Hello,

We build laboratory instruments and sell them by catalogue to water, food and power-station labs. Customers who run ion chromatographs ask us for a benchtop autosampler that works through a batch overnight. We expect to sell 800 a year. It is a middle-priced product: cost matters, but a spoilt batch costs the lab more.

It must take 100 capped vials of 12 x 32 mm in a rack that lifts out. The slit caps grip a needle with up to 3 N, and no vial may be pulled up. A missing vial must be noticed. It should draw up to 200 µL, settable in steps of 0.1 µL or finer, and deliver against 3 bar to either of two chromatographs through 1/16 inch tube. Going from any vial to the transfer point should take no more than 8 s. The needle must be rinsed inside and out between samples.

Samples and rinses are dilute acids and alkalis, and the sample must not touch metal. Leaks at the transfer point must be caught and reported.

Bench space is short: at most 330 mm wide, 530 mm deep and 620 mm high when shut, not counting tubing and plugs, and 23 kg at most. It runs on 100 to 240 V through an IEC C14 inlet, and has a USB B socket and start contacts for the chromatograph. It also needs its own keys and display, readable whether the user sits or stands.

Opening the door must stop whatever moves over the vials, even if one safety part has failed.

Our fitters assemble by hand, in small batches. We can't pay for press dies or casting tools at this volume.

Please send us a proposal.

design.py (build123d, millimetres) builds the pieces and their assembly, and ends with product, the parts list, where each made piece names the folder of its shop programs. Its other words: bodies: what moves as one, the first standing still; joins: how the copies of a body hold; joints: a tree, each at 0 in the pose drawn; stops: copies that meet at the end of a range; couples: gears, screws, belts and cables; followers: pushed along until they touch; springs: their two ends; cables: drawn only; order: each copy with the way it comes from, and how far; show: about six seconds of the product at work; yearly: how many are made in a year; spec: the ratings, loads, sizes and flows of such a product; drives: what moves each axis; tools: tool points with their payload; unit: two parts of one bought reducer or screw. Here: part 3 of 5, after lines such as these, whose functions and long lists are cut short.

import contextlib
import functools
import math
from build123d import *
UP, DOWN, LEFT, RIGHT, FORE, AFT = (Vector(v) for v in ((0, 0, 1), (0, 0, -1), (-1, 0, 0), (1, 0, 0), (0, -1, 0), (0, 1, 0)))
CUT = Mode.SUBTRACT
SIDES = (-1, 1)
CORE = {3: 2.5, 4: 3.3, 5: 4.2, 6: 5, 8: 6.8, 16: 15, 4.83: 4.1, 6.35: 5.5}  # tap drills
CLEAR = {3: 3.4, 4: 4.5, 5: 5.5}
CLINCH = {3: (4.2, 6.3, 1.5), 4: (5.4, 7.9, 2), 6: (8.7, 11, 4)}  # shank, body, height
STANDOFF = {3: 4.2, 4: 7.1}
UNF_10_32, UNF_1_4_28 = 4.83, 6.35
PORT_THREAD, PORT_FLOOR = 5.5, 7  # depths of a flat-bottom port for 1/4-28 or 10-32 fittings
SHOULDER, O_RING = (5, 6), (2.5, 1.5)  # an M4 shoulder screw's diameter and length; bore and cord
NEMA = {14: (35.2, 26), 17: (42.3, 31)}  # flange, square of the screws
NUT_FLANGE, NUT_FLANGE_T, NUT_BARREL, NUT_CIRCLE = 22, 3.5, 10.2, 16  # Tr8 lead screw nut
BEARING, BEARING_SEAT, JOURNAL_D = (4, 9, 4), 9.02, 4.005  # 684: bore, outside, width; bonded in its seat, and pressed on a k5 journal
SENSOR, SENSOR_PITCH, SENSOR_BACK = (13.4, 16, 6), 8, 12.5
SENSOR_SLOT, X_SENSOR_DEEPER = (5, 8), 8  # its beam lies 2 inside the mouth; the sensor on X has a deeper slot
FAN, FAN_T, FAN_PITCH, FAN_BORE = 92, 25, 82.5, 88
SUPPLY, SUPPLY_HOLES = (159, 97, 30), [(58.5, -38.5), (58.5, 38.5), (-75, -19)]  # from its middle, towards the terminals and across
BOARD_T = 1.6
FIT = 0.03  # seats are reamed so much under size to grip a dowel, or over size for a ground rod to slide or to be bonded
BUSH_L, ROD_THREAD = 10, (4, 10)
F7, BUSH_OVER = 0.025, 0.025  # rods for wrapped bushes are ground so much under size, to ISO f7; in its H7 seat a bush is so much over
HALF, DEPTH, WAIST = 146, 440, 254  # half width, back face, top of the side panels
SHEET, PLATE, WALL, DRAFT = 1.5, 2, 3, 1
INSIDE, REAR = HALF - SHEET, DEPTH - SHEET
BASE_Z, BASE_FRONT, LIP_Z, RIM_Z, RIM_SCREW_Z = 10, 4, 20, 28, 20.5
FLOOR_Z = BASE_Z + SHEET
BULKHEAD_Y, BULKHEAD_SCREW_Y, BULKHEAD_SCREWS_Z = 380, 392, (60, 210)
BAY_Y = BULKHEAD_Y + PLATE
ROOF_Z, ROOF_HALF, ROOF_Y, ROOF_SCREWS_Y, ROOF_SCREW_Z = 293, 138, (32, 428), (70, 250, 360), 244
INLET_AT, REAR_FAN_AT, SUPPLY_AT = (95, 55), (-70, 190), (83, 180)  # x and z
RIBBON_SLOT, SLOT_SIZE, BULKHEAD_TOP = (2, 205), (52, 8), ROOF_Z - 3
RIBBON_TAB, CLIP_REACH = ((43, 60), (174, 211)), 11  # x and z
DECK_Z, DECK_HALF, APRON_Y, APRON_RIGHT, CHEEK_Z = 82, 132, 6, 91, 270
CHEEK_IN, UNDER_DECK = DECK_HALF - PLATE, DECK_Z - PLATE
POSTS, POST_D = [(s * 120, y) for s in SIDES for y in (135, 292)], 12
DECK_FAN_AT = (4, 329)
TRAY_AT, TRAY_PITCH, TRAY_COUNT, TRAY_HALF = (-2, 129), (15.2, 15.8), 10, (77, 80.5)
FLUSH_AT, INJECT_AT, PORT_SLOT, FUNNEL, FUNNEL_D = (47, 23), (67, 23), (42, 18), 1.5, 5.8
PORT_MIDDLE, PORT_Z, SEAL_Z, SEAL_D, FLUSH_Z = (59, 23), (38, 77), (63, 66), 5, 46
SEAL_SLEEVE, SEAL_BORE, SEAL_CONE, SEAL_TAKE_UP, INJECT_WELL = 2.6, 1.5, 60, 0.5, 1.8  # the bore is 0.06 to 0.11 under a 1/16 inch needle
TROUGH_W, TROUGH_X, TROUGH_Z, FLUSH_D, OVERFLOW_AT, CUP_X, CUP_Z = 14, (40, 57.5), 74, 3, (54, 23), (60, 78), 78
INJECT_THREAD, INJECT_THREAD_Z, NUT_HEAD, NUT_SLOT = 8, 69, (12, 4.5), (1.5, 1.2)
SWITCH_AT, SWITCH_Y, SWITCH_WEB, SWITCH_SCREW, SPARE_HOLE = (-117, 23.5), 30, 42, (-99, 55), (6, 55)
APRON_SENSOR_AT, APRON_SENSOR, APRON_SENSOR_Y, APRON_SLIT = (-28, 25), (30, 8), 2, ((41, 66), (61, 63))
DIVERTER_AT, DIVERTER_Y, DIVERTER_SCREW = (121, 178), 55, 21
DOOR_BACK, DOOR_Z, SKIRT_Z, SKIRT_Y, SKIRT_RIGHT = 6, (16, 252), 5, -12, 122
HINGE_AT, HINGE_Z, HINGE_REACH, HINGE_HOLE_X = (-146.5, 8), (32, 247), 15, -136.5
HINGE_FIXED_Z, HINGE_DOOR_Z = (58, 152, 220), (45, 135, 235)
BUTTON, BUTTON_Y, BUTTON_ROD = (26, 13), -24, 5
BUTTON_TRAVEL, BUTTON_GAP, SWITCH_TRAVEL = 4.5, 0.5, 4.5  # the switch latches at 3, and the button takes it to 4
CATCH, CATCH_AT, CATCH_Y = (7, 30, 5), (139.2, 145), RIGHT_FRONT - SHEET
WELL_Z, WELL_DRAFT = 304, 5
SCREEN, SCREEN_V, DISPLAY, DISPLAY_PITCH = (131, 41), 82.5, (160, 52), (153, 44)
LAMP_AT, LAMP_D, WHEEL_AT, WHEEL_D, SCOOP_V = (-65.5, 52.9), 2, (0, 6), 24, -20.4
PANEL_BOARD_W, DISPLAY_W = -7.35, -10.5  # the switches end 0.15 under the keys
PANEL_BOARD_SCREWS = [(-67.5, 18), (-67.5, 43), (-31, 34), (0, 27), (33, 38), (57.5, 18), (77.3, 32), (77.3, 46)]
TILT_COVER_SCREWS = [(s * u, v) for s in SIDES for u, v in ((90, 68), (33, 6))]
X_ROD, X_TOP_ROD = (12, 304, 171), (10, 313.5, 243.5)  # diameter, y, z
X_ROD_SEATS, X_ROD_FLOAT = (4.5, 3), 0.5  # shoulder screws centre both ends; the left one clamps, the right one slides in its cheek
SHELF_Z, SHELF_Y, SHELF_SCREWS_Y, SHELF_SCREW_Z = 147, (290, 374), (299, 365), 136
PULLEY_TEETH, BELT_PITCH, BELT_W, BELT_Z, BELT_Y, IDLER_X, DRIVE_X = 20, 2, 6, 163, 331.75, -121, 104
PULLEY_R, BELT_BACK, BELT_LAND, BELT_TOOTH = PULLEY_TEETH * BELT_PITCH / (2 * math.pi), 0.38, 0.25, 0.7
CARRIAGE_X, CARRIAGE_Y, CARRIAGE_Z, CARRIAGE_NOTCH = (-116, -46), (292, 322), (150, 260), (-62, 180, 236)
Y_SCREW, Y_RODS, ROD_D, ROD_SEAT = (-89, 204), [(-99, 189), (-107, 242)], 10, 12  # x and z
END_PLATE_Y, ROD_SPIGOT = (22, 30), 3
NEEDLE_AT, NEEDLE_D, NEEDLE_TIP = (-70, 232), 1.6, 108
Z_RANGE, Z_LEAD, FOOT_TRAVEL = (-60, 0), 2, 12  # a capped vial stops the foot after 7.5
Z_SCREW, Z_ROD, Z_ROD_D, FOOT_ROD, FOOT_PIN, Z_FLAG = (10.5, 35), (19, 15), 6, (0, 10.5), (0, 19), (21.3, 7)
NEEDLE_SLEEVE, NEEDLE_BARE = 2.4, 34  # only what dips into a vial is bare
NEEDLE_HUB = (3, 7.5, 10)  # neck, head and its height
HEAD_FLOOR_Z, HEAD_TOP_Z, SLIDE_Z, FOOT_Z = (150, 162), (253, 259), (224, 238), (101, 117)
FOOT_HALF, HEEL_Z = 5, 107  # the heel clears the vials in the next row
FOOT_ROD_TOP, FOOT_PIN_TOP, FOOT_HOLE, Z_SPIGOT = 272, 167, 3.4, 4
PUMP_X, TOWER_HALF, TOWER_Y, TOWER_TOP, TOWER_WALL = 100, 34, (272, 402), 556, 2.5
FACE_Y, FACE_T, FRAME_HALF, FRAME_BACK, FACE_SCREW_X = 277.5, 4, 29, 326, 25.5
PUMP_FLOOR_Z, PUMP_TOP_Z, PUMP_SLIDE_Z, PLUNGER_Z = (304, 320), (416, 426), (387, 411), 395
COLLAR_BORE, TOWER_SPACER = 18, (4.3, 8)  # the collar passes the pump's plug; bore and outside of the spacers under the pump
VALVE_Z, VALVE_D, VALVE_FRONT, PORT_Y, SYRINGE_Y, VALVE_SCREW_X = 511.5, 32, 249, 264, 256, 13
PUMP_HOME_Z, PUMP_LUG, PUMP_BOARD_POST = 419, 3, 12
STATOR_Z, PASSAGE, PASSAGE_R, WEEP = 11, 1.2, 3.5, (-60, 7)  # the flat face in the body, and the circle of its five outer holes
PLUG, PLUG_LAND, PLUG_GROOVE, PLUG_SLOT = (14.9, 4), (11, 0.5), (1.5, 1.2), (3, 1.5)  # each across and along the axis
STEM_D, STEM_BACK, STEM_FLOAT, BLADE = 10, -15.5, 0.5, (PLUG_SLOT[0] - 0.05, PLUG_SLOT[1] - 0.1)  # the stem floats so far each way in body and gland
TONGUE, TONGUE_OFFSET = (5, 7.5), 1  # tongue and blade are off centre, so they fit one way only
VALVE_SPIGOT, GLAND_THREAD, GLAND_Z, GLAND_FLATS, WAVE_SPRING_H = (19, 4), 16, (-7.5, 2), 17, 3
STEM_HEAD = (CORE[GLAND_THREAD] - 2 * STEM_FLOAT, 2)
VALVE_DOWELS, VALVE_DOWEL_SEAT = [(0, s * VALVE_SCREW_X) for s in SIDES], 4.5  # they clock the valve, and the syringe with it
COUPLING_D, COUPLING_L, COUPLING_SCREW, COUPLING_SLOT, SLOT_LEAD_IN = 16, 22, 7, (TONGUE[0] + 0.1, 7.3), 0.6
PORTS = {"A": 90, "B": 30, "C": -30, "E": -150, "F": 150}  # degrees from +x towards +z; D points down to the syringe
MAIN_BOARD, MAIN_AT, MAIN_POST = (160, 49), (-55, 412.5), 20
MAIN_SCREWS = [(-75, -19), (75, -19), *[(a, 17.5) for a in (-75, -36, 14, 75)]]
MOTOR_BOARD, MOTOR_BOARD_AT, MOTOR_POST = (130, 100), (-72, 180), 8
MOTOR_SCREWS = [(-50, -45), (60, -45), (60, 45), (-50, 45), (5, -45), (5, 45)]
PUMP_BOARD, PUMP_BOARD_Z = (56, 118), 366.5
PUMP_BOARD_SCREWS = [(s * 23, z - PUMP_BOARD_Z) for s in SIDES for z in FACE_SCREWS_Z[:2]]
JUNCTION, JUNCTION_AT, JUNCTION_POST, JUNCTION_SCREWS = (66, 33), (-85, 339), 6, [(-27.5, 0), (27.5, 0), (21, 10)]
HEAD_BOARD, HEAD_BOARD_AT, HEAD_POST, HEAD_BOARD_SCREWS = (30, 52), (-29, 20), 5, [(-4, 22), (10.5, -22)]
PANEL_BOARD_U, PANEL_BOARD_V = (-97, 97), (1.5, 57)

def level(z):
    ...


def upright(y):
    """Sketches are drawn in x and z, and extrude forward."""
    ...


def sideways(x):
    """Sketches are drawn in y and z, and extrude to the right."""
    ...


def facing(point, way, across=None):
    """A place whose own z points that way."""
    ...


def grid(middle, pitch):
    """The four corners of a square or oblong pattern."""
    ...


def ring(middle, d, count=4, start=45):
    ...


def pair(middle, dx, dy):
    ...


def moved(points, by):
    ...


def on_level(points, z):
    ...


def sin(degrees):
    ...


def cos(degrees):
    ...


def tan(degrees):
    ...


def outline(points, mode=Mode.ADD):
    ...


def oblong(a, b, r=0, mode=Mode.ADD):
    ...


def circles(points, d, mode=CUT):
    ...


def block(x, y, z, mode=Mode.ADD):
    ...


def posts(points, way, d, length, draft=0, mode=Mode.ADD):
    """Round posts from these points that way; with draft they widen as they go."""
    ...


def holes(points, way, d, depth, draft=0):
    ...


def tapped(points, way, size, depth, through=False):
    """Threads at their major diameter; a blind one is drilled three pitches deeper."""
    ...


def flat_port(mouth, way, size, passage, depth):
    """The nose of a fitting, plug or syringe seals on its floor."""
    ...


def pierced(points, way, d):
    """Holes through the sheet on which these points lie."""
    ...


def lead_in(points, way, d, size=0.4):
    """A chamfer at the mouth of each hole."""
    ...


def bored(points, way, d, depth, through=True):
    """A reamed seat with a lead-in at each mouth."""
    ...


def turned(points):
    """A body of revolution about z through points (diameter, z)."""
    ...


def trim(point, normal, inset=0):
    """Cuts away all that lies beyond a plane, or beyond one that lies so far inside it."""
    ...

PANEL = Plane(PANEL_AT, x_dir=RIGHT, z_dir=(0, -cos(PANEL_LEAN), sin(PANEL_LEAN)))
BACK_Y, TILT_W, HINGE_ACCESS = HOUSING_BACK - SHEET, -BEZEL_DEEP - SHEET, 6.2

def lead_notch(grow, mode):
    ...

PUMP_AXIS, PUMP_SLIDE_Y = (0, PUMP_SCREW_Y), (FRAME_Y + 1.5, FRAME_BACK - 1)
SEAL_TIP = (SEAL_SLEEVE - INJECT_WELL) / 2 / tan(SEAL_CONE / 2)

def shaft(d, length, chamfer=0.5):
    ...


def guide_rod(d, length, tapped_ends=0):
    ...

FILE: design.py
def make_deck_post():
    return guide_rod(POST_D, UNDER_DECK - FLOOR_Z, 2)


def x_rod(d):
    length, (size, deep) = 2 * CHEEK_IN - X_ROD_FLOAT, ROD_THREAD
    with BuildPart() as rod:
        shaft(d - F7, length)
        for z, way, seat in zip((0, length), (UP, DOWN), X_ROD_SEATS):
            bored([(0, 0, z)], way, SHOULDER[0], seat, False)
            tapped([(0, 0, z)], way, size, seat + deep)
    return rod.part


def make_lower_x_rod():
    return x_rod(X_ROD[0])


def make_upper_x_rod():
    return x_rod(X_TOP_ROD[0])


def make_y_rod():  # its bond cures with the head on the rods, so they take the spacing of the bushes
    return guide_rod(ROD_D - F7, CARRIAGE_Y[0] + ROD_SEAT - END_PLATE_Y[1] + ROD_SPIGOT, 1)


def make_z_rod():  # its shoulders lie between the head's floor and top
    low, high, end = HEAD_FLOOR_Z[1], HEAD_TOP_Z[0] - 0.1, HEAD_TOP_Z[1] - 1
    with BuildPart() as rod:
        turned([(d, z - HEAD_FLOOR_Z[0]) for d, z in ((0, low - 11), (Z_SPIGOT - 0.8, low - 11), (Z_SPIGOT, low - 10.6), (Z_SPIGOT, low), (Z_ROD_D - 0.4, low), (Z_ROD_D, low + 0.2),
                                                      (Z_ROD_D, high - 0.3), (Z_ROD_D - 0.6, high), (Z_SPIGOT, high), (Z_SPIGOT, end - 0.4), (Z_SPIGOT - 0.8, end), (0, end))])
    return rod.part


def make_pump_rod():  # its bond cures with the slide on the rods
    return guide_rod(ROD_D - F7, PUMP_TOP_Z[1] - PUMP_FLOOR_Z[0] - 2)


def make_slide_bush():  # bonded, so that its bore keeps its size; its ends are the needle's stops
    length = HEAD_TOP_Z[0] - HEAD_FLOOR_Z[1] + Z_RANGE[0]
    with BuildPart() as bush:
        shaft(8.96, length, 0.4)
        bored([(0, 0, 0)], UP, Z_ROD_D + FIT, length)
    return bush.part


FOOT_GUIDE = (3.96, HEAD_FLOOR_Z[1] + FOOT_TRAVEL - HEEL_Z - 1)  # diameter, and where it ends
KNURL = (FOOT_HOLE + 0.06, FOOT_Z[1] - HEEL_Z - 1)  # diameter and length of the ends that are pressed into the foot


def knurled_end(shoulder):
    d, length = KNURL
    return [(0, 0), (d - 0.8, 0), (d, 0.4), (d, length), (shoulder, length)]


def make_foot_rod():
    (guide, length), low, clip, top = FOOT_GUIDE, HEEL_Z + 1, SLIDE_Z[1], FOOT_ROD_TOP
    step = low + length
    with BuildPart() as rod:  # the groove takes a DIN 6799 clip, and the tip is the vial sensor's flag
        turned(knurled_end(guide) + [(d, z - low) for d, z in ((guide, step), (5, step), (5, clip - 0.05), (4, clip - 0.05), (4, clip + 0.7), (5, clip + 0.7),
                                                               (5, clip + 10), (3, clip + 11), (3, top - 0.3), (2.4, top), (0, top))])
    return rod.part


def make_foot_pin():  # it keeps the foot from turning
    length = FOOT_PIN_TOP - HEEL_Z - 1
    with BuildPart() as pin:
        turned(knurled_end(4) + [(4, length - 0.4), (3.2, length), (0, length)])
    return pin.part


def make_idler_post():
    seat, top = BELT_Z - 4.5 - SHELF_Z, BELT_Z + 4.6 - SHELF_Z
    with BuildPart() as post:
        turned([(0, 0), (9.4, 0), (10, 0.3), (10, seat - 1.5), (7, seat), (4.98, seat), (4.98, top), (4, top), (4, top + 0.75), (4.98, top + 0.75), (4.98, top + 2), (4.2, top + 2.4), (0, top + 2.4)])
        tapped([(0, 0, 0)], UP, 4, 7.5)
    return post.part


def make_button_rod():
    start, boss, tip = BUTTON_Y + 2, SKIRT_Y - BUTTON_TRAVEL - 1, SWITCH_Y - 12 - BUTTON_GAP
    with BuildPart() as rod:
        turned([(d, y - start) for d, y in ((0, start), (3.2, start), (3.88, start + 0.34), (3.88, boss), (BUTTON_ROD, boss), (BUTTON_ROD, -0.05), (4, -0.05), (4, 0.7),
                                            (BUTTON_ROD, 0.7), (BUTTON_ROD, tip - 0.8), (BUTTON_ROD - 1.6, tip), (0, tip))])
    return rod.part


def make_drive_pin():
    length = PUMP_SLIDE_Y[0] + 8 - SYRINGE_Y - 2
    with BuildPart() as pin:
        shaft(8 - FIT, length)
        tapped([(0, 0, length)], DOWN, 3, 7)
    return pin.part


def port_way(port):
    """The way out of a valve port, in the frame of the valve's own pieces, whose z points forward."""
    return Vector(cos(PORTS.get(port, -90)), sin(PORTS.get(port, -90)), 0)


def port_mouth(port):
    return port_way(port) * VALVE_D / 2 + UP * (FACE_Y - (SYRINGE_Y if port == "D" else PORT_Y))


def stator_hole(port):
    """Where a port's passage comes out of the flat face: the syringe's in the middle, the others round it."""
    return port_way(port) * PASSAGE_R * (port != "D") + UP * STATOR_Z


def passage_depths(port):
    """Of its two legs: from the port's mouth, and from the flat face."""
    run = port_mouth(port) - stator_hole(port)
    return [round(run.dot(way) + PASSAGE / 2, 1) for way in (port_way(port), UP)]


def weep_hole():
    way = Vector(cos(WEEP[0]), sin(WEEP[0]), 0)
    return way * VALVE_D / 2 + UP * WEEP[1], -way


def make_valve_body():
    front, r, (spigot, deep), chamber = FACE_Y - VALVE_FRONT, VALVE_D / 2, VALVE_SPIGOT, CORE[GLAND_THREAD]
    with BuildPart() as body:
        turned([(0, STATOR_Z), (chamber, STATOR_Z), (chamber, GLAND_Z[1] + 1), (GLAND_THREAD, GLAND_Z[1] + 1), (GLAND_THREAD, -deep), (spigot - 0.8, -deep), (spigot, 0.4 - deep),
                (spigot, 0), (VALVE_D - 0.6, 0), (VALVE_D, 0.3), (VALVE_D, front - 1), (VALVE_D - 2, front), (0, front)])
        holes(on_level(pair((0, 0), 2 * VALVE_SCREW_X, 0), 0), UP, CLEAR[3], front)
        bored(on_level(VALVE_DOWELS, 0), UP, 3 + FIT, VALVE_DOWEL_SEAT, False)
        holes(on_level(VALVE_DOWELS, 0), UP, 2.8, VALVE_DOWEL_SEAT + 0.6)
        for port in "ABCDEF":  # 1/4-28 flat-bottom ports
            inward, along = passage_depths(port)
            flat_port(port_mouth(port), -port_way(port), UNF_1_4_28, PASSAGE, inward)
            holes([stator_hole(port)], UP, PASSAGE, along)
        mouth, way = weep_hole()  # what passes a worn plug drips out before the face plate
        holes([mouth], way, 2, r - 6)
    return body.part


PLUG_BACK = STATOR_Z - PLUG[1]


def make_valve_plug():
    """A disc whose one groove links the syringe to one port, so that the flow sweeps all that is wet and leaves no air behind.
    The wave spring presses its land on the body with 80 N, or 1 MPa. The land takes 0.05 N m to turn, which is 1 MPa on the slot's flanks."""
    (d, _), (land, high), (wide, deep) = PLUG, PLUG_LAND, PLUG_GROOVE
    with BuildPart() as plug:
        turned([(0, PLUG_BACK), (d - 0.4, PLUG_BACK), (d, PLUG_BACK + 0.2), (d, STATOR_Z - high - 0.3), (d - 0.6, STATOR_Z - high), (land, STATOR_Z - high), (land, STATOR_Z), (0, STATOR_Z)])
        with BuildSketch(level(STATOR_Z)):
            SlotArc(Edge.make_line((0, 0), (PASSAGE_R, 0)), wide)
        extrude(amount=-deep, mode=CUT)
        block([TONGUE_OFFSET + s * PLUG_SLOT[0] / 2 for s in SIDES], (-d, d), (PLUG_BACK, PLUG_BACK + PLUG_SLOT[1]), CUT)
    return plug.part


def turned_stem():
    (head, thick), top = STEM_HEAD, PLUG_BACK + BLADE[1]
    with BuildPart() as stem:
        turned([(0, STEM_BACK), (STEM_D - 0.8, STEM_BACK), (STEM_D, STEM_BACK + 0.4), (STEM_D, PLUG_BACK - thick), (head, PLUG_BACK - thick), (head, top - 0.4), (head - 0.8, top), (0, top)])
    return stem.part


def make_valve_stem():
    """It bears the spring and the motor's torque: with the spring's friction 0.14 N m. Its tongue lies in the coupling, and its blade in the plug.
    The two are crossed, as in an Oldham coupling, so the stem slides and stays square on the plug where motor and valve are out of line."""
    head = STEM_HEAD[0]
    with BuildPart() as stem:
        add(turned_stem())
        for s in SIDES:
            block((-head, head), (TONGUE_OFFSET + s * TONGUE[0] / 2, s * head), (STEM_BACK, STEM_BACK + TONGUE[1]), CUT)
            block((TONGUE_OFFSET + s * BLADE[0] / 2, s * head), (-head, head), (PLUG_BACK, PLUG_BACK + BLADE[1]), CUT)
    return stem.part


def make_valve_gland():  # it is screwed home on the body, and the wave spring stands on it
    (back, nose), shoulder, head, d, bore = GLAND_Z, -VALVE_SPIGOT[1], VALVE_SPIGOT[0] - 0.4, GLAND_THREAD, STEM_D + 2 * STEM_FLOAT
    with BuildPart() as gland:
        turned([(bore, back), (head - 0.8, back), (head, back + 0.4), (head, shoulder), (d - 1.4, shoulder), (d - 1.4, shoulder + 1.6), (d, shoulder + 1.6),
                (d, nose - 0.6), (d - 1.2, nose), (bore, nose)])
        for s in SIDES:
            block((s * GLAND_FLATS / 2, s * head), (-head, head), (back, shoulder - 1), CUT)
    return gland.part


def make_coupling():  # the stem's tongue slides into its slot, so the valve comes off with its two screws
    (wide, deep), top = COUPLING_SLOT, COUPLING_L
    with BuildPart() as coupling:
        shaft(COUPLING_D, top)
        bored([(0, 0, 0)], UP, 5, top, False)
        with BuildSketch(upright(COUPLING_D)):
            half = [(wide / 2, top - deep), (wide / 2, top - SLOT_LEAD_IN), (wide / 2 + SLOT_LEAD_IN, top)]
            outline(moved(half + [(-x, z) for x, z in half[::-1]], (TONGUE_OFFSET, 0)))
        extrude(amount=2 * COUPLING_D, mode=CUT)
        tapped([(COUPLING_D / 2, 0, COUPLING_SCREW)], LEFT, 3, COUPLING_D / 2, True)
    return coupling.part


NUT_STEM, NUT_NOSE = CUP_Z + SEAL_TAKE_UP - SEAL_Z[1], INJECT_THREAD_Z + 2 - SEAL_Z[1]


def make_inject_nut():  # its nose bears on the seal, and its head stands clear of the cup, so that wear can be taken up
    d, bore, nose, shoulder, (head, high) = INJECT_THREAD, NEEDLE_D + 0.4, SEAL_D - 0.1, NUT_STEM, NUT_HEAD
    top = shoulder + high
    with BuildPart() as nut:
        turned([(bore, 0), (nose - 0.4, 0), (nose, 0.2), (nose, NUT_NOSE - 1.5), (d, NUT_NOSE), (d, shoulder - 2), (d - 1.8, shoulder - 2), (d - 1.8, shoulder), (head - 0.6, shoulder),
                (head, shoulder + 0.3), (head, top - 0.5), (head - 1, top), (FUNNEL_D, top), (bore, top - (FUNNEL_D - bore) / 2)])
        block((-head, head), (-NUT_SLOT[0] / 2, NUT_SLOT[0] / 2), (top - NUT_SLOT[1], top), CUT)  # for a screwdriver
    return nut.part


def make_needle_seal():
    """The needle stretches its thin sleeve, which then grips with over 2 MPa against the sample's 0.3. The O-ring, squeezed by a fifth, backs the sleeve,
    and the nut drives its tip into the cone, which closes it like a ferrule."""
    flange_d, top, mouth = SEAL_D - 0.1, SEAL_Z[1] - SEAL_Z[0], NEEDLE_D + 0.1
    with BuildPart() as seal:
        turned([(SEAL_BORE, -SEAL_TIP), (INJECT_WELL, -SEAL_TIP), (SEAL_SLEEVE, 0), (SEAL_SLEEVE, top - 1), (flange_d, top - 1), (flange_d, top),
                (mouth + 0.4, top), (mouth, top - 0.2), (mouth, top - 1), (SEAL_BORE, top - 1.06)])
    return seal.part


# wire, outer diameter, active coils, free length, fitted length
FOOT_SPRING = (0.7, 6.2, 24, 58, HEAD_FLOOR_Z[0] - FOOT_Z[1])  # 9 N on a vial's cap, against the 3 N of a slit septum
BUTTON_SPRING = (0.6, 9, 4, 14, SKIRT_Y - BUTTON_Y - 2)


def coil_spring(wire, outer, coils, free, fitted):
    with BuildPart() as spring:
        turned([(outer - 2 * wire, 0), (outer, 0), (outer, fitted), (outer - 2 * wire, fitted)])
    return spring.part


def make_foot_spring():
    return coil_spring(*FOOT_SPRING)


def make_button_spring():
    return coil_spring(*BUTTON_SPRING)


# ---------------------------------------------------------------- circuit boards

def board_outline(size):
    return [(a, b, 1.5) for a, b in (grid((0, 0), size)[k] for k in (0, 2, 3, 1))]


def panel_board_outline():
    (left, right), (low, high) = PANEL_BOARD_U, PANEL_BOARD_V
    notches = [p for u, v in sorted(TILT_COVER_SCREWS) if v < high for p in ((u - 4, low), (u - 4, v + 4, 2), (u + 4, v + 4, 2), (u + 4, low))]
    return [(left, low, 1.5), *notches, (right, low, 1.5), (right, high, 1.5), (left, high, 1.5)]


BOARDS = {"processor": (board_outline(MAIN_BOARD), MAIN_SCREWS), "motor": (board_outline(MOTOR_BOARD), MOTOR_SCREWS), "pump": (board_outline(PUMP_BOARD), PUMP_BOARD_SCREWS),
          "junction": (board_outline(JUNCTION), JUNCTION_SCREWS), "head": (board_outline(HEAD_BOARD), HEAD_BOARD_SCREWS), "panel": (panel_board_outline(), PANEL_BOARD_SCREWS)}


def screw_hole(board):
    return 2.5 if board == "panel" else 3.2


def bare_board(name):
    corners, screws = BOARDS[name]
    with BuildPart() as board:
        with BuildSketch():
            outline(corners)
            circles(screws, screw_hole(name))
        extrude(amount=BOARD_T)
    return board.part


def make_processor_board():
    return bare_board("processor")


def make_motor_board():
    return bare_board("motor")


def make_pump_board():
    return bare_board("pump")


def make_junction_board():
    return bare_board("junction")


def make_head_board():
    return bare_board("head")


def make_panel_board():
    return bare_board("panel")


# ---------------------------------------------------------------- standard parts

STANDARD = {"Button screw": "ISO7380", "Cap screw": "ISO4762", "Countersunk screw": "ISO10642", "Tapping screw": "TAPPING", "Set screw": "ISO4026",
            "Clinch nut": "CLINCH", "Clinch stud": "STUD", "Clinch standoff": "STANDOFF", "Insert": "INSERT", "Nut": "ISO4032", "Lock nut": "ISO10511",
            "Washer": "ISO7089", "Nylon washer": "NYLON", "E-clip": "DIN6799", "Dowel": "ISO2338", "Magnet": "MAGNET", "O-ring": "ORING"}
BUTTON_HEAD = {3: (5.7, 1.65, 2), 4: (7.6, 2.2, 2.5)}  # diameter, height, key


def hexagon(across, z, height, mode=Mode.ADD):
    with BuildSketch(level(z)) as flats:
        RegularPolygon(across / 2, 6, major_radius=False)
    extrude(flats.sketch, amount=height, mode=mode)


def shank(d, length, end=0):
    return [(0, -length), (0.77 * d, -length), (d, 0.12 * d - length), (d, end)]


def make_button_screw(d, length):
    head, high, key = BUTTON_HEAD[d]
    with BuildPart() as screw:
        turned([*shank(d, length), (head, 0), (head, 0.15 * high), (0.8 * head, 0.72 * high, 2), (1.25 * key, high), (0, high)])
        hexagon(key, high, -0.7 * high, CUT)
    return screw.part


def make_cap_screw(d, length):
    with BuildPart() as screw:
        turned([*shank(d, length), (1.5 * d + 1, 0), (1.5 * d + 1, d - 0.3), (1.5 * d + 0.4, d), (0, d)])
        hexagon(d / 2 + 1, d, -0.55 * d, CUT)
    return screw.part


def make_slotted_screw(d, length):
    with BuildPart() as screw:
        turned([*shank(d, length), (5.6, 0), (5.6, 1.8, 0.9), (0, 1.8)])
        block((-0.4, 0.4), (-3, 3), (1, 1.8), CUT)
    return screw.part


def make_shoulder_screw():
    d, length = SHOULDER
    with BuildPart() as screw:
        turned([*shank(4, length + 8, -length - 2), (3, -length - 2), (3, -length), (d - 0.3, -length), (d - 0.02, 0.15 - length), (d - 0.02, 0), (9, 0), (9, 3.6), (8.2, 4), (0, 4)])
        hexagon(2.5, 4, -2, CUT)
    return screw.part


def make_tapping_screw(d, length):
    head, high = 1.9 * d, 0.83 * d
    with BuildPart() as screw:
        turned([(0, -length), (0.2 * d, -length), (d, 0.8 * d - length), (d, 0), (head, 0), (head, high, high / 2), (0, high)])
        for a, b in ((head / 4, 0.35), (0.35, head / 4)):
            block((-a, a), (-b, b), (0.4 * high, high), CUT)
    return screw.part


def make_countersunk_screw(d, length):
    with BuildPart() as screw:
        turned([*shank(d, length, -0.62 * d), (2.24 * d, 0), (0, 0)])
        hexagon(2, 0, -1.3, CUT)
    return screw.part


def make_set_screw(d, length):
    with BuildPart() as screw:
        turned([*shank(d, length), (0, 0)])
        hexagon(d / 2, 0, -2, CUT)
    return screw.part


def sleeve(bore, outside, low, high):
    with BuildPart() as part:
        turned([(bore, low), (outside, low), (outside, high), (bore, high)])
    return part.part


def make_clinch_nut(d):
    stem, body, high = CLINCH[d]
    with BuildPart() as nut:
        turned([(d, -0.9), (stem, -0.9), (stem, 0), (body, 0), (body, high), (d, high)])
    return nut.part


def make_clinch_stud(d, length):
    with BuildPart() as stud:
        turned([(0, 0), (d, 0), (d, length - 0.12 * d), (0.77 * d, length), (0, length)])
    return stud.part


def make_clinch_standoff(d, length):
    return sleeve(d, STANDOFF[d], 0, length)


def make_insert(d, length):
    return sleeve(d, d + 1, -length, 0)


def make_nut(d):
    with BuildPart() as nut:
        hexagon(1.5 * d + 1, 0, 0.8 * d)
        holes([(0, 0, 0)], UP, d, d)
    return nut.part


def make_lock_nut(d):
    with BuildPart() as nut:
        add(make_nut(d))
        turned([(d, 0.8 * d), (d + 2.2, 0.8 * d), (d + 1.4, d + 1), (d, d + 1)])
    return nut.part


def make_washer(d):
    return sleeve(*{3: (3.2, 7, 0, 0.5), 4: (4.3, 9, 0, 0.8)}[d])


def make_spring_washer():
    with BuildPart() as washer:
        add(sleeve(4.1, 7.6, 0, 0.9))
        block((0, 4), (-0.15, 0.15), (0, 0.9), CUT)
    return washer.part


DISC_H = 0.76  # as fitted; it is 0.85 high when free


def make_disc_spring():  # its rim stands on z = 0
    with BuildPart() as disc:
        turned([(3.2, DISC_H - 0.6), (6.4, 0), (7, 0), (7, 0.6), (3.8, DISC_H), (3.2, DISC_H)])
    return disc.part


def make_wave_spring():
    bore, outer, strip = 10.6, 13.6, 0.38
    with BuildPart() as spring:
        turned([(bore, 0), (outer, 0), (outer, strip), (bore + 2 * strip, strip), (bore + 2 * strip, WAVE_SPRING_H - strip), (outer, WAVE_SPRING_H - strip), (outer, WAVE_SPRING_H), (bore, WAVE_SPRING_H)])
    return spring.part


def make_o_ring():
    with BuildPart() as o_ring:
        Torus(sum(O_RING) / 2, O_RING[1] / 2)
    return o_ring.part


def make_e_clip():
    with BuildPart() as clip:
        add(sleeve(4, 9, 0, 0.7))
        with BuildSketch():
            outline([(0, -1.7), (1.2, -1.7), (5, -2.2), (5, 2.2), (1.2, 1.7), (0, 1.7)])
        extrude(amount=0.7, mode=CUT)
    return clip.part


def make_dowel(d, length):
    with BuildPart() as dowel:
        shaft(d, length, 0.1 * d)
    return dowel.part


def make_magnet():
    with BuildPart() as magnet:
        shaft(6, 3, 0.15)
    return magnet.part


def make_hex_standoff(length, stud=0):
    with BuildPart() as standoff:
        hexagon(5.5, 0, length)
        holes([(0, 0, length)], DOWN, 3, min(length - 0.3, 8))
        if stud:
            turned([*shank(3, stud), (0, 0)])
        else:
            holes([(0, 0, 0)], UP, 3, 8)
    return standoff.part


def make_inner_ring():
    return sleeve(BEARING[0], 5.6, 0, BEARING[2])


def make_outer_ring():
    return sleeve(5.7, BEARING[1], 0, BEARING[2])


def make_wrapped_bush(d):
    with BuildPart() as bush:
        shaft(d + 2, BUSH_L, 0.3)
        holes([(0, 0, 0)], UP, d + BUSH_OVER, BUSH_L)
    return bush.part


def make_grommet(hole, bore, t):
    with BuildPart() as grommet:
        turned([(bore, -t - 2), (hole - 0.5, -t - 2), (hole + 1.6, -t), (hole, -t), (hole, 0), (hole + 4, 0), (hole + 4, 2, 1.2), (bore, 2)])
    return grommet.part


def make_edge_grommet():
    with BuildPart() as strip:
        for y, thick, lip in ((BULKHEAD_Y, 0.8, 2), (BAY_Y, PLATE, 0), (BAY_Y + 0.8, 0.8, 2)):
            with BuildSketch(upright(y)):
                lead_notch(lip, Mode.ADD)
                lead_notch(-1, CUT)
            extrude(amount=thick)
        trim((0, 0, BULKHEAD_TOP), UP)
    return strip.part


def make_tower_spacer():
    return sleeve(*TOWER_SPACER, 0, WELL_Z - ROOF_Z)


def make_slot_grommet():
    long, wide = SLOT_SIZE
    with BuildPart() as grommet:
        for z, high, lip in ((-PLATE - 1.2, 1.2, 1.4), (-PLATE, PLATE, 0), (0, 1.5, 4)):
            with BuildSketch(level(z)):
                SlotOverall(long + lip, wide + lip, rotation=90)
                SlotOverall(long - 3, wide - 3, rotation=90, mode=CUT)
            extrude(amount=high)
    return grommet.part


def make_cable_clamp(wide, long, high):  # it sticks on z = 0, and the cable passes along x
    with BuildPart() as clamp:
        with BuildSketch(sideways(-wide / 2)):
            oblong((-long / 2, long / 2), (0, high), 0.8)
            oblong((3 - long / 2, long / 2 - 3), (1.2, high - 1.2), 0, CUT)
        extrude(amount=wide)
    return clamp.part


def make_rubber_foot():
    with BuildPart() as foot:
        turned([(0, 0), (17, 0, 1.5), (20, BASE_Z), (6, BASE_Z), (6, BASE_Z + 5.5), (5, BASE_Z + 6), (0, BASE_Z + 6)])
    return foot.part


# ---------------------------------------------------------------- bought drives

MOTOR_SHAFT, MOTOR_FLAT, SCREW_D, JOURNAL = 24, 20, 8, 10
MOTORS = {"X": (17, 40), "Y": (17, 34), "Z": (14, 28), "Syringe": (17, 40), "Valve": (17, 60)}  # NEMA frame, length
SCREW_L = {"Y": CARRIAGE_Y[1] - END_PLATE_Y[0], "Z": 100, "Syringe": PUMP_TOP_Z[1] - PUMP_FLOOR_Z[1] + BEARING[2]}
JOURNALS = {"Y": JOURNAL, "Z": 0, "Syringe": BEARING[2] + 1}


def make_motor(axis):
    """Its flange lies on z = 0, and the socket for its leads at -y."""
    (frame, length), bore = MOTORS[axis], SCREW_D if axis in SCREW_L else 5
    side, pitch = NEMA[frame]
    with BuildPart() as motor:
        for low, high, corner in ((-8, 0, 4.5), (9 - length, -8, 6), (-length, 9 - length, 4.5)):
            with BuildSketch(level(low)) as square:
                Rectangle(side, side)
                chamfer(square.vertices(), corner * side / NEMA[17][0])
            extrude(amount=high - low)
        posts([(0, 0, 0)], UP, 22, 2)
        holes([(0, 0, 2)], DOWN, bore + 0.2, 9)
        holes(on_level(grid((0, 0), pitch), 0), DOWN, 3, 4.5)
        block((-8, 8), (-side / 2, 5 - side / 2), (3 - length, 8 - length), CUT)
        if axis == "Valve":  # the encoder
            posts([(0, 0, -length)], DOWN, 30, 11)
    return motor.part


def make_motor_shaft():
    with BuildPart() as spindle:
        turned([(0, -6.8), (5, -6.8), (5, MOTOR_SHAFT - 0.3), (4.4, MOTOR_SHAFT), (0, MOTOR_SHAFT)])
        block((2, 3), (-3, 3), (MOTOR_SHAFT - MOTOR_FLAT, MOTOR_SHAFT), CUT)
    return spindle.part


def make_lead_screw(axis):
    length, journal = SCREW_L[axis], JOURNALS[axis]
    end = [(JOURNAL_D, length - journal), (JOURNAL_D, length - 0.3), (JOURNAL_D - 0.6, length)] if journal else []
    with BuildPart() as screw:
        turned([(0, -6.8), (SCREW_D, -6.8), (SCREW_D, length - journal - 1.2), (5.6, length - journal), *end, (0, length)])
    return screw.part


def make_lead_nut():
    """The flange stands on z = 0 and is tapped M3; the barrel hangs below."""
    with BuildPart() as nut:
        turned([(SCREW_D, -10), (NUT_BARREL - 0.8, -10), (NUT_BARREL, -9.6), (NUT_BARREL, 0), (NUT_FLANGE, 0), (NUT_FLANGE, NUT_FLANGE_T), (SCREW_D, NUT_FLANGE_T)])
        holes(on_level(ring((0, 0), NUT_CIRCLE, start=0), 0), UP, 3, NUT_FLANGE_T)
    return nut.part


def toothed_wheel(z):
    """Two flanges with the teeth between them, 9 high from z."""
    r = PULLEY_R - BELT_LAND
    with BuildSketch(level(z)) as teeth:
        Circle(r)
        with PolarLocations(r, PULLEY_TEETH):
            outline([(0.3, 0.8), (-0.75, 0.4), (-0.75, -0.4), (0.3, -0.8)], CUT)
    extrude(teeth.sketch, amount=9)
    posts([(0, 0, z), (0, 0, z + 8)], UP, 16, 1)


def make_drive_pulley():
    with BuildPart() as pulley:
        posts([(0, 0, 0)], UP, 16, 7)
        toothed_wheel(7)
        holes([(0, 0, 0)], UP, 5, 16)
        for way in (RIGHT, AFT):
            holes([(0, 0, 3.5)], way, 3, 8)
    return pulley.part


def make_idler():
    with BuildPart() as idler:
        toothed_wheel(0)
        holes([(0, 0, 0)], UP, 5.02, 9)
    return idler.part


def on_belt(s, out):
    """The point that lies s along the belt from the back of the idler, and so far outside its pitch line."""
    span, wrap, r = DRIVE_X - IDLER_X, math.pi * PULLEY_R, PULLEY_R + out
    if s >= span + wrap:
        x, y = on_belt(s - span - wrap, out)
        return span - x, -y
    turn = max(s - span, 0) / PULLEY_R
    return min(s, span) + r * math.sin(turn), r * math.cos(turn)


BELT_TEETH = round(2 * (DRIVE_X - IDLER_X) / BELT_PITCH) + PULLEY_TEETH


def make_belt():
    tooth, span = [(-0.68, 0), (-0.35, BELT_TOOTH), (0.35, BELT_TOOTH), (0.68, 0)], DRIVE_X - IDLER_X
    with BuildPart() as belt:
        with BuildSketch(level(-BELT_W / 2)):
            with Locations((span / 2, 0)):
                SlotCenterToCenter(span, 2 * (PULLEY_R + BELT_BACK))
            outline([on_belt((k + 0.5) * BELT_PITCH + s, -BELT_LAND - deep) for k in range(BELT_TEETH) for s, deep in tooth], CUT)
        extrude(amount=BELT_W)
    return belt.part


def make_fan_frame():
    """It blows towards -z."""
    with BuildPart() as frame:
        for z in (0, FAN_T - 4):
            with BuildSketch(level(z)):
                RectangleRounded(FAN, FAN, 4.5)
            extrude(amount=4)
        corners = on_level(grid((0, 0), FAN_PITCH), 0)
        posts(corners, UP, 8.5, FAN_T)
        holes(corners, UP, 4.3, FAN_T)
        posts([(0, 0, 0)], UP, FAN - 0.4, FAN_T)
        holes([(0, 0, 0)], UP, FAN_BORE, FAN_T)
        with BuildSketch():
            Circle(18.5)
            for turn in (45, 135):
                Rectangle(FAN - 2, 4, rotation=turn)
        extrude(amount=3)
        posts([(0, 0, 0)], UP, 8, 15)
    return frame.part

def make_fan_rotor():
    with BuildPart() as rotor:
        turned([(8.1, 3.5), (37, 3.5), (37, FAN_T - 1, 2), (0, FAN_T - 1), (0, 15.1), (8.1, 15.1)])
        with PolarLocations(30, 7), Locations(Location((0, 0, 13.5), (38, 0, 0))):
            Box(25, 25, 1.2)
        add(sleeve(FAN_BORE - 2, FAN + 10, 0, FAN_T), mode=CUT)
    return rotor.part


DIVERTER_PORTS, DIVERTER_NECK, STATOR_T = ring((0, 0), 12, 6, 0), 11.5, 10
FERRULE_D, FERRULE_DEPTHS, FERRULE_ANGLE = 3.6, (5.2, 7.5), 20  # the cone of a 10-32 port


def coned_ports(mouths):
    """10-32 ports for 1/16 inch tube: the ferrule seals in the cone, and the tube ends on its floor."""
    wide, narrow = FERRULE_DEPTHS
    holes(mouths, DOWN, UNF_10_32, PORT_THREAD)
    posts([mouth + DOWN * wide for mouth in mouths], DOWN, FERRULE_D, narrow - wide, -FERRULE_ANGLE, CUT)


def make_diverter_actuator():
    """The flange's face lies on z = 0, and the valve stands before it."""
    with BuildPart() as actuator:
        turned([(0, -26), (30, -26), (30, DIVERTER_NECK - 2), (26, DIVERTER_NECK), (12.1, DIVERTER_NECK), (12.1, DIVERTER_NECK - 3.1), (5.1, DIVERTER_NECK - 3.1), (5.1, -12), (0, -12)])
        with BuildSketch():
            outline([(-15, 0), (-5, -DIVERTER_SCREW - 4.5, 3), (5, -DIVERTER_SCREW - 4.5, 3), (15, 0), (5, DIVERTER_SCREW + 4.5, 3), (-5, DIVERTER_SCREW + 4.5, 3)])
            circles(pair((0, 0), 0, 2 * DIVERTER_SCREW), CLEAR[3])
            Circle(10, mode=CUT)
        extrude(amount=-3)
        with BuildSketch(level(-26)):
            RectangleRounded(36, 40, 4)
        extrude(amount=-78)
        block((-8, 8), (-12, -6), (-104, -99), CUT)  # socket
    return actuator.part


def make_diverter_rotor():
    with BuildPart() as rotor:
        turned([(0, -11.9), (5, -11.9), (5, DIVERTER_NECK - 3), (12, DIVERTER_NECK - 3), (12, DIVERTER_NECK - 0.02), (0, DIVERTER_NECK - 0.02)])
        with BuildSketch(level(DIVERTER_NECK)):
            for start in (0, 120, 240):
                SlotArc(Edge.make_circle(4.5, start_angle=start, end_angle=start + 60), 1)
        extrude(amount=-0.5, mode=CUT)
    return rotor.part


def make_diverter_stator():
    face, narrow = DIVERTER_NECK + STATOR_T, FERRULE_DEPTHS[1]
    with BuildPart() as stator:
        turned([(0, DIVERTER_NECK), (23, DIVERTER_NECK), (23, face - 0.6), (21.8, face), (0, face)])
        coned_ports(on_level(DIVERTER_PORTS, face))
        for floor, groove in zip(on_level(DIVERTER_PORTS, face - narrow), on_level(ring((0, 0), 9, 6, 0), DIVERTER_NECK)):
            holes([floor - (groove - floor) * 0.1], groove - floor, 0.8, 4)
        screws = on_level(ring((0, 0), 18.4, 3, 30), face)
        holes(screws, DOWN, 3.8, 0.6)
        holes(screws, DOWN, 1.8, 2)
    return stator.part


# ---------------------------------------------------------------- bought electrics

def make_slot_sensor(deeper=0):  # the slot's mouth lies at x = 0
    (wide, long, thick), (gap, deep) = SENSOR, SENSOR_SLOT
    long += deeper
    with BuildPart() as sensor:
        with BuildSketch():
            oblong((-long, 0), (-wide / 2, wide / 2), 0.5)
            oblong((-deep - deeper, 0), (-gap / 2, gap / 2), 0, CUT)
            circles(pair((-SENSOR_BACK - deeper, 0), 0, SENSOR_PITCH), 3.2)
        extrude(amount=thick)
        block((-long, 2 - long), (-1, 1), (3, thick), CUT)  # socket
    return sensor.part


def make_reed_sensor():
    with BuildPart() as sensor:
        with BuildSketch():
            RectangleRounded(24, 7, 0.8)
        extrude(amount=6)
    return sensor.part


def make_leak_sensor():
    with BuildPart() as sensor:
        with BuildSketch(upright(5)):
            outline([(-7, 0), (-3, 0), (0, 2), (3, 0), (7, 0), (7, 8, 1), (-7, 8, 1)])
        extrude(amount=10)
    return sensor.part


SUPPLY_TERMINALS = [(SUPPLY[0] / 2 - 8.5, 9.5 * k - 40.75) for k in range(7)]  # L, N, earth, two of 0 V, two of 24 V


def make_power_supply():
    (long, wide, high), step = SUPPLY, 17
    with BuildPart() as supply:
        block((-long / 2, long / 2 - step), (-wide / 2, wide / 2), (0, high))
        block((-long / 2, long / 2), (-wide / 2, wide / 2), (0, 1.5))
        block((long / 2 - step, long / 2 - 2), (SUPPLY_TERMINALS[0][1] - 5.5, SUPPLY_TERMINALS[-1][1] + 5.5), (0, high - 5))
        for x, y in SUPPLY_TERMINALS:
            block((x - 7, x + 8), (y - 4, y + 4), (high - 13, high), CUT)
        posts(on_level(SUPPLY_TERMINALS, high - 13), UP, 6.6, 2.5)
        with Locations((-step / 2, 0, high)), GridLocations(0, 8, 1, 10):  # vents
            Box(120, 3, 2, mode=CUT)
        holes(on_level(SUPPLY_HOLES, 0), UP, 3, 3)
    return supply.part


INLET_PINS = [(-7, 3), (7, 3), (0, 7)]  # live, neutral, earth


def make_mains_inlet():
    with BuildPart() as inlet:
        with BuildSketch():
            outline([(15.5, -18, 2), (26.5, 0, 5), (15.5, 18, 2), (-15.5, 18, 2), (-26.5, 0, 5), (-15.5, -18, 2)])
        extrude(amount=3)
        with BuildSketch():
            RectangleRounded(27.1, 31.6, 2.3)
        extrude(amount=-24)
        with BuildSketch(level(3)):
            outline([(-12.3, -3.3), (12.3, -3.3), (12.3, 8.3), (7.3, 13.3), (-7.3, 13.3), (-12.3, 8.3)])
        extrude(amount=-16.5, mode=CUT)
        for x, y in INLET_PINS:
            block((x - 1, x + 1), (y - 2, y + 2), (-14, 1.5))
            block((x - 0.4, x + 0.4), (y - 3.15, y + 3.15), (-32, -23))
        block((-12, 12), (-14.2, -6.2), (2, 3), CUT)  # the fuse drawer
        screws = on_level(pair((0, 0), 40, 0), 3)
        holes(screws, DOWN, CLEAR[3], 3)
        lead_in(screws, DOWN, CLEAR[3], 1.66)
    return inlet.part


SWITCH_TAGS = grid((0, 0), (8, 7))


def make_mains_switch():  # its frame lies on z = 0
    with BuildPart() as switch:
        block((-14, 14), (-4, 4), (-3, 0))
        block((-7, 7), (-6.5, 6.5), (-30, 0))
        for x, y in SWITCH_TAGS:
            block((x - 2.4, x + 2.4), (y - 0.25, y + 0.25), (-37, -30))
        block((-2.05, 2.05), (-2.05, 2.05), (-8 - SWITCH_TRAVEL, 0), CUT)
        holes(on_level(pair((0, 0), 20, 0), 0), DOWN, 3, 3)
    return switch.part


BOOT_END = -62


def make_switch_boot():  # it grips the switch's body, and its neck the sleeve round the four wires
    with BuildPart() as boot:
        for wall, mode in ((1.2, Mode.ADD), (0, CUT)):
            with BuildSketch(level(-18)):
                Rectangle(13.9 + 2 * wall, 12.9 + 2 * wall)
            extrude(amount=-32 - wall, mode=mode)
            posts([(0, 0, -49)], DOWN, 6 + 2 * wall, -49 - BOOT_END, mode=mode)
    return boot.part


def make_switch_plunger():
    with BuildPart() as plunger:
        block((-2, 2), (-2, 2), (-8, 12 + SHEET))
    return plunger.part


def make_display():
    with BuildPart() as display:
        with BuildSketch():
            RectangleRounded(*DISPLAY, 1)
            circles(grid((0, 0), DISPLAY_PITCH), 3.2)
        extrude(amount=-BOARD_T)
        block((-71, 71), (-22.5, 22.5), (0, -DISPLAY_W - 3.3))
        with BuildSketch():
            RectangleRounded(SCREEN[0] - 3.4, SCREEN[1] - 3.4, 1.5)
        extrude(amount=-DISPLAY_W - 0.9)
        block((25, 41), (-22, -17), (-BOARD_T - 2, -BOARD_T))  # socket for the flat cable
    return display.part


def make_contrast_pot():
    with BuildPart() as pot:
        block((-5, 5), (-4.5, 8), (0, 2.2))
        posts([(0, 0, 0)], UP, 4, 5)
    return pot.part


def make_contrast_wheel():
    with BuildPart() as wheel:
        with BuildSketch(level(2.3)):
            Circle(WHEEL_D / 2)
            circles(ring((0, 0), WHEEL_D + 0.6, 24), 1.8)
            Circle(2.03, mode=CUT)
        extrude(amount=2.7)
    return wheel.part


def make_earth_terminal():
    with BuildPart() as terminal:
        add(sleeve(4.3, 8, 0, 0.8))
        block((3, 9), (-2, 2), (0, 0.8))
        posts([(7, 0, 2.4)], RIGHT, 4.4, 11)
        holes([(18, 0, 2.4)], LEFT, 2.6, 9)
    return terminal.part


# ---------------------------------------------------------------- bought fittings

def hinge_leaf(side):
    """The pin's axis is z; the leaf lies on that side of it in y, and has every other knuckle."""
    low, high = HINGE_Z
    knuckle, own, other = (high - low) / 15, *((HINGE_FIXED_Z, HINGE_DOOR_Z)[::side])
    with BuildPart() as leaf:
        block((2.2, HINGE_REACH), (side, 2 * side), HINGE_Z)
        for k in range(side < 0, 15, 2):
            z = low + k * knuckle + 0.1 * (side < 0), low + (k + 1) * knuckle - 0.1 * (side < 0)
            block((0, 2.2), (side, 2 * side), z)
            posts([(0, 0, z[0])], UP, 4, z[1] - z[0])
        posts([(0, 0, low)], UP, 2 + 0.1 * (side < 0), high - low, mode=Mode.ADD if side > 0 else CUT)
        for heights, d in ((own, CLEAR[3]), (other, HINGE_ACCESS)):
            pierced([(HINGE_HOLE_X - HINGE_AT[0], 0, z) for z in heights], AFT, d)
    return leaf.part


def make_fixed_hinge_leaf():
    return hinge_leaf(1)


def make_door_hinge_leaf():
    return hinge_leaf(-1)


def make_door_catch():  # its pole pieces end on z = 0
    wide, long, deep = CATCH
    with BuildPart() as catch:
        block((-wide / 2, wide / 2), (-long / 2, long / 2), (-deep, 0))
        block((1.2 - wide / 2, wide / 2 - 1.2), (-long / 2, long / 2), (-0.5, 0), CUT)
    return catch.part


def make_apron_sensor():  # its flange lies on z = 0, and its barbs snap behind the apron
    (wide, high), half = APRON_SENSOR, APRON_SENSOR[0] / 2 - 2.1
    with BuildPart() as sensor:
        block((-wide / 2, wide / 2), (-high / 2, high / 2), (0, 1))
        block((-half, half), (1 - high / 2, high / 2 - 1), (1, APRON_Y - APRON_SENSOR_Y))
        with BuildSketch(upright(high / 2 - 1.1)):
            barb = [(half, 0), (half, -PLATE), (half + 0.6, -PLATE), (half, -PLATE - 4), (half, -14), (half - 2.2, -14), (half - 2.2, -14.5)]
            outline(barb + [(-x, z) for x, z in barb[::-1]])
            for s in SIDES:
                oblong((s * (half - 2), s * (half - 1)), (-13, 0), 0, CUT)
                oblong((s * (half - 1), s * half), (-0.5, 0), 0, CUT)  # each barb's arm is free at the flange
        extrude(amount=high - 2.2)
    return sensor.part


def make_line_clip(d=6):
    middle = (0, d / 2 + 1.2)
    with BuildPart() as clip:
        with BuildSketch(upright(5)):
            circles([middle], d + 2.4, Mode.ADD)
            oblong((0, 16), (0, 2.4))
            circles([middle], d)
        extrude(amount=10)
        holes([(CLIP_REACH, 0, 0)], UP, 4.4, 2.4)
    return clip.part


def grip(d, low, high, flutes=12):
    """A fluted head for the fingers."""
    with BuildSketch(level(low)) as head:
        Circle(d / 2)
        circles(ring((0, 0), d + 1.2 * d / flutes, flutes), 2 * d / flutes)
    extrude(head.sketch, amount=high - low)


def nose(size):
    """The end of a fitting, on the floor of a flat-bottom port whose mouth lies at z = 0. Its thread stops short of the port's."""
    tip = CORE[size] - 0.5
    return [(0, -PORT_FLOOR), (tip - 0.4, -PORT_FLOOR), (tip, 0.2 - PORT_FLOOR), (tip, 0.1 - PORT_THREAD), (size, 0.7 - PORT_THREAD)]


def fitting(end, neck, head, high, bore):
    """A finger-tight nut with its ferrule."""
    with BuildPart() as nut:
        turned([*end, (end[-1][0], neck), (0, neck)])
        grip(head, neck, neck + high)
        holes([(0, 0, neck + high)], DOWN, bore, neck + high - end[0][1])
    return nut.part


def make_port_plug():
    with BuildPart() as stopper:
        turned([*nose(UNF_1_4_28), (UNF_1_4_28, 8.5), (0, 8.5)])
        with BuildSketch(level(8.5)):
            RectangleRounded(7.5, 7.5, 1.5)
        extrude(amount=5.5)
    return stopper.part


# neck, head and its height, bore
LINE_FITTING, TUBE_FITTING, WASTE_FITTING, SLIM_FITTING = (5.5, 8, 9, 1.7), (13, 8, 9, 1.7), (1.5, 8, 6, 3.2), (3, 5.8, 7, 1.7)


def make_quarter_fitting(sizes):
    return fitting(nose(UNF_1_4_28), *sizes)


def make_slim_fitting():  # three stand side by side in the diverter, and one in the needle's hub
    wide, narrow = FERRULE_DEPTHS
    cone = [(0, -narrow), (FERRULE_D - 2 * (narrow - wide) * tan(FERRULE_ANGLE), -narrow), (FERRULE_D, -wide)]
    return fitting([*cone, (UNF_10_32, 0.7 - PORT_THREAD)], *SLIM_FITTING)


def make_thumb_screw():
    with BuildPart() as screw:
        turned([*shank(3, 10), (0, 0)])
        grip(7.5, 0, 5)
    return screw.part


NEEDLE_PORT = UP * (NEEDLE_HUB[0] + NEEDLE_HUB[2])


def make_needle():
    tip = NEEDLE_TIP - SLIDE_Z[1]
    with BuildPart() as needle:
        add(fitting(nose(UNF_10_32), *NEEDLE_HUB, 0.5))
        coned_ports([NEEDLE_PORT])
        turned([(0.5, tip), (0.9, tip), (NEEDLE_D, tip + 1.5), (NEEDLE_D, -PORT_FLOOR), (0.5, -PORT_FLOOR)])
    return needle.part


def make_needle_sleeve():
    end = NEEDLE_TIP + NEEDLE_BARE - SLIDE_Z[1]
    with BuildPart() as support:
        turned([(NEEDLE_D, end), (NEEDLE_D + 0.2, end), (NEEDLE_SLEEVE, end + 1), (NEEDLE_SLEEVE, -PORT_FLOOR), (NEEDLE_D, -PORT_FLOOR)])
    return support.part


SYRINGE_TOP, SYRINGE_BORE, BARREL_D = VALVE_Z - VALVE_D / 2, 2.3, 7.5
BARREL_Z = (-82, -8)  # from the valve's port
PLUNGER_EYE = 4.2  # it floats 0.6 each way on the thumb screw, and is clamped where the barrel puts it


def make_syringe_hub():
    with BuildPart() as hub:
        turned([(0, -3), (UNF_1_4_28, -3), *[(d, -z) for d, z in nose(UNF_1_4_28)[::-1]]])
        grip(9, -11.5, -2.5, 20)
        holes([(0, 0, BARREL_Z[1])], DOWN, BARREL_D, 4)
        holes([(0, 0, BARREL_Z[1])], UP, PASSAGE, PORT_FLOOR - BARREL_Z[1])
    return hub.part


def make_syringe_barrel():
    return sleeve(SYRINGE_BORE, BARREL_D, *BARREL_Z)


def make_syringe_collar():
    low = BARREL_Z[0]
    with BuildPart() as collar:
        turned([(SYRINGE_BORE, low - 3), (11, low - 3, 1), (11, low + 8.5, 0.6), (BARREL_D, low + 8.5), (BARREL_D, low), (SYRINGE_BORE, low)])
    return collar.part


def make_syringe_plunger():
    eye = PLUNGER_Z - SYRINGE_TOP
    with BuildPart() as plunger:
        turned([(0, eye), (3.9, eye), (3.9, eye + 6.5), (1.9, eye + 7.5), (1.9, -16), (SYRINGE_BORE - 0.04, -16), (SYRINGE_BORE - 0.04, BARREL_Z[1] - 1), (0, BARREL_Z[1] - 1)])
        posts([(0, 2, eye)], FORE, 7.5, 4)
        holes([(0, 2, eye)], FORE, PLUNGER_EYE, 4)
    return plunger.part


def make_drain_elbow():  # the outlet points along x
    with BuildPart() as elbow:
        turned([(0, 1), (12, 1, 4), (12, 21), (0, 21)])
        posts([(0, 0, 7)], RIGHT, 9, 24)
        holes([(0, 0, 21)], DOWN, 9.05, 7)
        holes([(0, 0, 21)], DOWN, 7, 17.5)
        holes([(0, 0, 7)], RIGHT, 6, 24)
    return elbow.part


def make_line_union():
    with BuildPart() as union:
        turned([(1.7, -14), (5.5, -14), (5.5, -8), (10, -8, 1), (10, 8, 1), (5.5, 8), (5.5, 14), (1.7, 14)])
    return union.part


def make_bottle_cap():  # for a GL 45 neck
    with BuildPart() as cap:
        grip(52, -20, 0, 36)
        posts([(0, 0, -23)], UP, 54, 3)
        holes([(0, 0, -23)], UP, 45.4, 20)
        holes([(0, 0, 0)], DOWN, 40, 1.2)
        holes([(0, 0, 0)], DOWN, 3.2, 3)
        holes([(12, 0, 0)], DOWN, 1.5, 3)
    return cap.part


def make_line_filter():
    with BuildPart() as line_filter:
        turned([(3.2, 0), (7, 0), (7, 8), (10, 8), (10, 30, 1), (0, 30), (0, 26), (3.2, 26)])
    return line_filter.part


# ---------------------------------------------------------------- where each copy stands, in the order of assembly

PLACES, BODIES, JOINS, STEPS, MOVING = {}, {"frame": []}, [], [[]], ["frame"]
IN_PLACE = Location()


def listed(vector):
    return [round(v, 4) + 0 for v in Vector(vector)]


def new_copy(name, place, body=None):
    PLACES.setdefault(name, []).append(place)
    copy = f"{name}-{len(PLACES[name])}"
    BODIES.setdefault(body or MOVING[-1], []).append(copy)
    return copy


def step(copies, way, travel):
    """way is the side that they come from, or a list of moves from their place outward."""
    entry = {"put": copies}
    if isinstance(way, list):
        entry["path"] = [listed(move) for move in way]
    elif way is not None:
        entry.update({"from": listed(way), "travel": travel})
    STEPS[-1].append(entry)


def put(name, places=IN_PLACE, way=None, travel=40, join=None):
    """Fits copies of a piece in one step; join is how they hold, and to which copy."""
    copies = [new_copy(name, place) for place in (places if isinstance(places, list) else [places])]
    step(copies, way, travel)
    JOINS.extend([copy, join[1], join[0]] for copy in copies if join)
    return copies[0]


def put_unit(parts, way=None, travel=40):
    """Fits the parts (name, place, body) of one bought unit together."""
    copies = [new_copy(*part) for part in parts]
    step(copies, way, travel)
    return copies


def fit(name, points, way, travel=45, join=None):
    """Fits screws, nuts and the like at these points, from the side that they face."""
    return put(name, [facing(p, way) for p in points], way, travel, join)


def put_sheet(name, hardware, place=IN_PLACE, side=None):
    """Takes a sheet piece, and presses in its nuts, studs and standoffs."""
    sheet, batches = put(name, place, side), {}
    for kind, _, point, way in hardware:
        batches.setdefault((kind, tuple(listed(way))), []).append(place * facing(point, way))
    for (kind, _), places in batches.items():
        put(kind, places, Plane(places[0]).z_dir * (1 if "nut" in kind else -1), 25, ("press", sheet))
    return sheet


@contextlib.contextmanager
def aside(group, way, travel=100):
    """What is fitted within is built aside, and comes in as one."""
    STEPS.append([])
    yield
    steps = STEPS.pop()
    STEPS[-1].append({"group": group, "steps": steps})
    step(["@" + group], way, travel)


@contextlib.contextmanager
def moving(body):
    MOVING.append(body)
    yield
    MOVING.pop()


def grommets(name, places, sheet):
    put(name, places, Plane(places[0]).z_dir, 15, ("snap", sheet))


def fit_sensor(mouth, up, outward, deeper=0):
    place = facing(mouth, up, outward)
    put("Deep slot sensor" if deeper else "Slot sensor", place, up)
    fit("Button screw M3x10", [(place * Pos(x, y, SENSOR[2])).position for x, y in pair((-SENSOR_BACK - deeper, 0), 0, SENSOR_PITCH)], up)


def fit_board(name, place, screws, post=0):
    """A board lies on clinch standoffs, or brings hexagon ones of this length."""
    up, at = Plane(place).z_dir, lambda z: [(place * Pos(a, b, z)).position for a, b in screws]
    if post:
        fit(f"Hex standoff M3x{post}", at(-post), up)
    put(name, place, up)
    fit("Button screw M3x6", at(BOARD_T), up)


def fit_lead_screw_motor(axis, place, nut, bodies, travel):
    """The nut passes through the motor's pilot bore, and is screwed to its slide afterwards."""
    fixed, turning, sliding = bodies
    put_unit([(f"{axis} motor", place, fixed), (f"{axis} screw", place, turning), (f"{axis} nut", nut, sliding)], -Plane(place).z_dir, travel)


def fit_bearing(place, seat, screw, body, way):
    inner, outer = put_unit([("Bearing inner ring", place, body), ("Bearing outer ring", place, None)], way, 15)
    JOINS.extend([[outer, seat, "glue"], [inner, screw, "press"]])


def fit_bushes(d, points, way, length, seat):
    """A wrapped bush goes into each end of each bore."""
    put(f"Bush {d}", [facing(p, way) for p in points], -way, 20, ("press", seat))
    put(f"Bush {d}", [facing(Vector(p) + way * length, -way) for p in points], way, 20, ("press", seat))


PUMP, HEAD, TRAY = Pos(PUMP_X, 0, 0), Pos(*NEEDLE_AT, 0), Pos(*TRAY_AT, 0)
VALVE, DIVERTER = facing((PUMP_X, FACE_Y, VALVE_Z), FORE), facing((DIVERTER_AT[0], DIVERTER_Y + SHEET, DIVERTER_AT[1]), FORE)
SUPPLY_PLACE, INLET = facing((SUPPLY_AT[0], BAY_Y, SUPPLY_AT[1]), AFT, DOWN), facing((INLET_AT[0], DEPTH, INLET_AT[1]), AFT, LEFT)
SWITCH = facing((SWITCH_AT[0], SWITCH_Y + SHEET, SWITCH_AT[1]), FORE)
DECK_FAN, REAR_FAN = facing((*DECK_FAN_AT, DECK_Z + FAN_T), DOWN), facing((REAR_FAN_AT[0], REAR, REAR_FAN_AT[1]), FORE)
WHEEL = PANEL.location * facing((*WHEEL_AT, PANEL_BOARD_W - BOARD_T), DOWN, LEFT)
BOARD_PLACES = {"processor": Pos(*MAIN_AT, BASE_Z + MAIN_POST),
                "motor": facing((MOTOR_BOARD_AT[0], BAY_Y + MOTOR_POST, MOTOR_BOARD_AT[1]), AFT, LEFT),
                "pump": facing((PUMP_X, FRAME_BACK + PUMP_BOARD_POST, PUMP_BOARD_Z), AFT, LEFT),
                "junction": Pos(*JUNCTION_AT, CARRIAGE_Z[1] + JUNCTION_POST),
                "head": HEAD * Pos(*HEAD_BOARD_AT, HEAD_TOP_Z[1] + HEAD_POST),
                "panel": PANEL.location * Pos(0, 0, PANEL_BOARD_W - BOARD_T)}
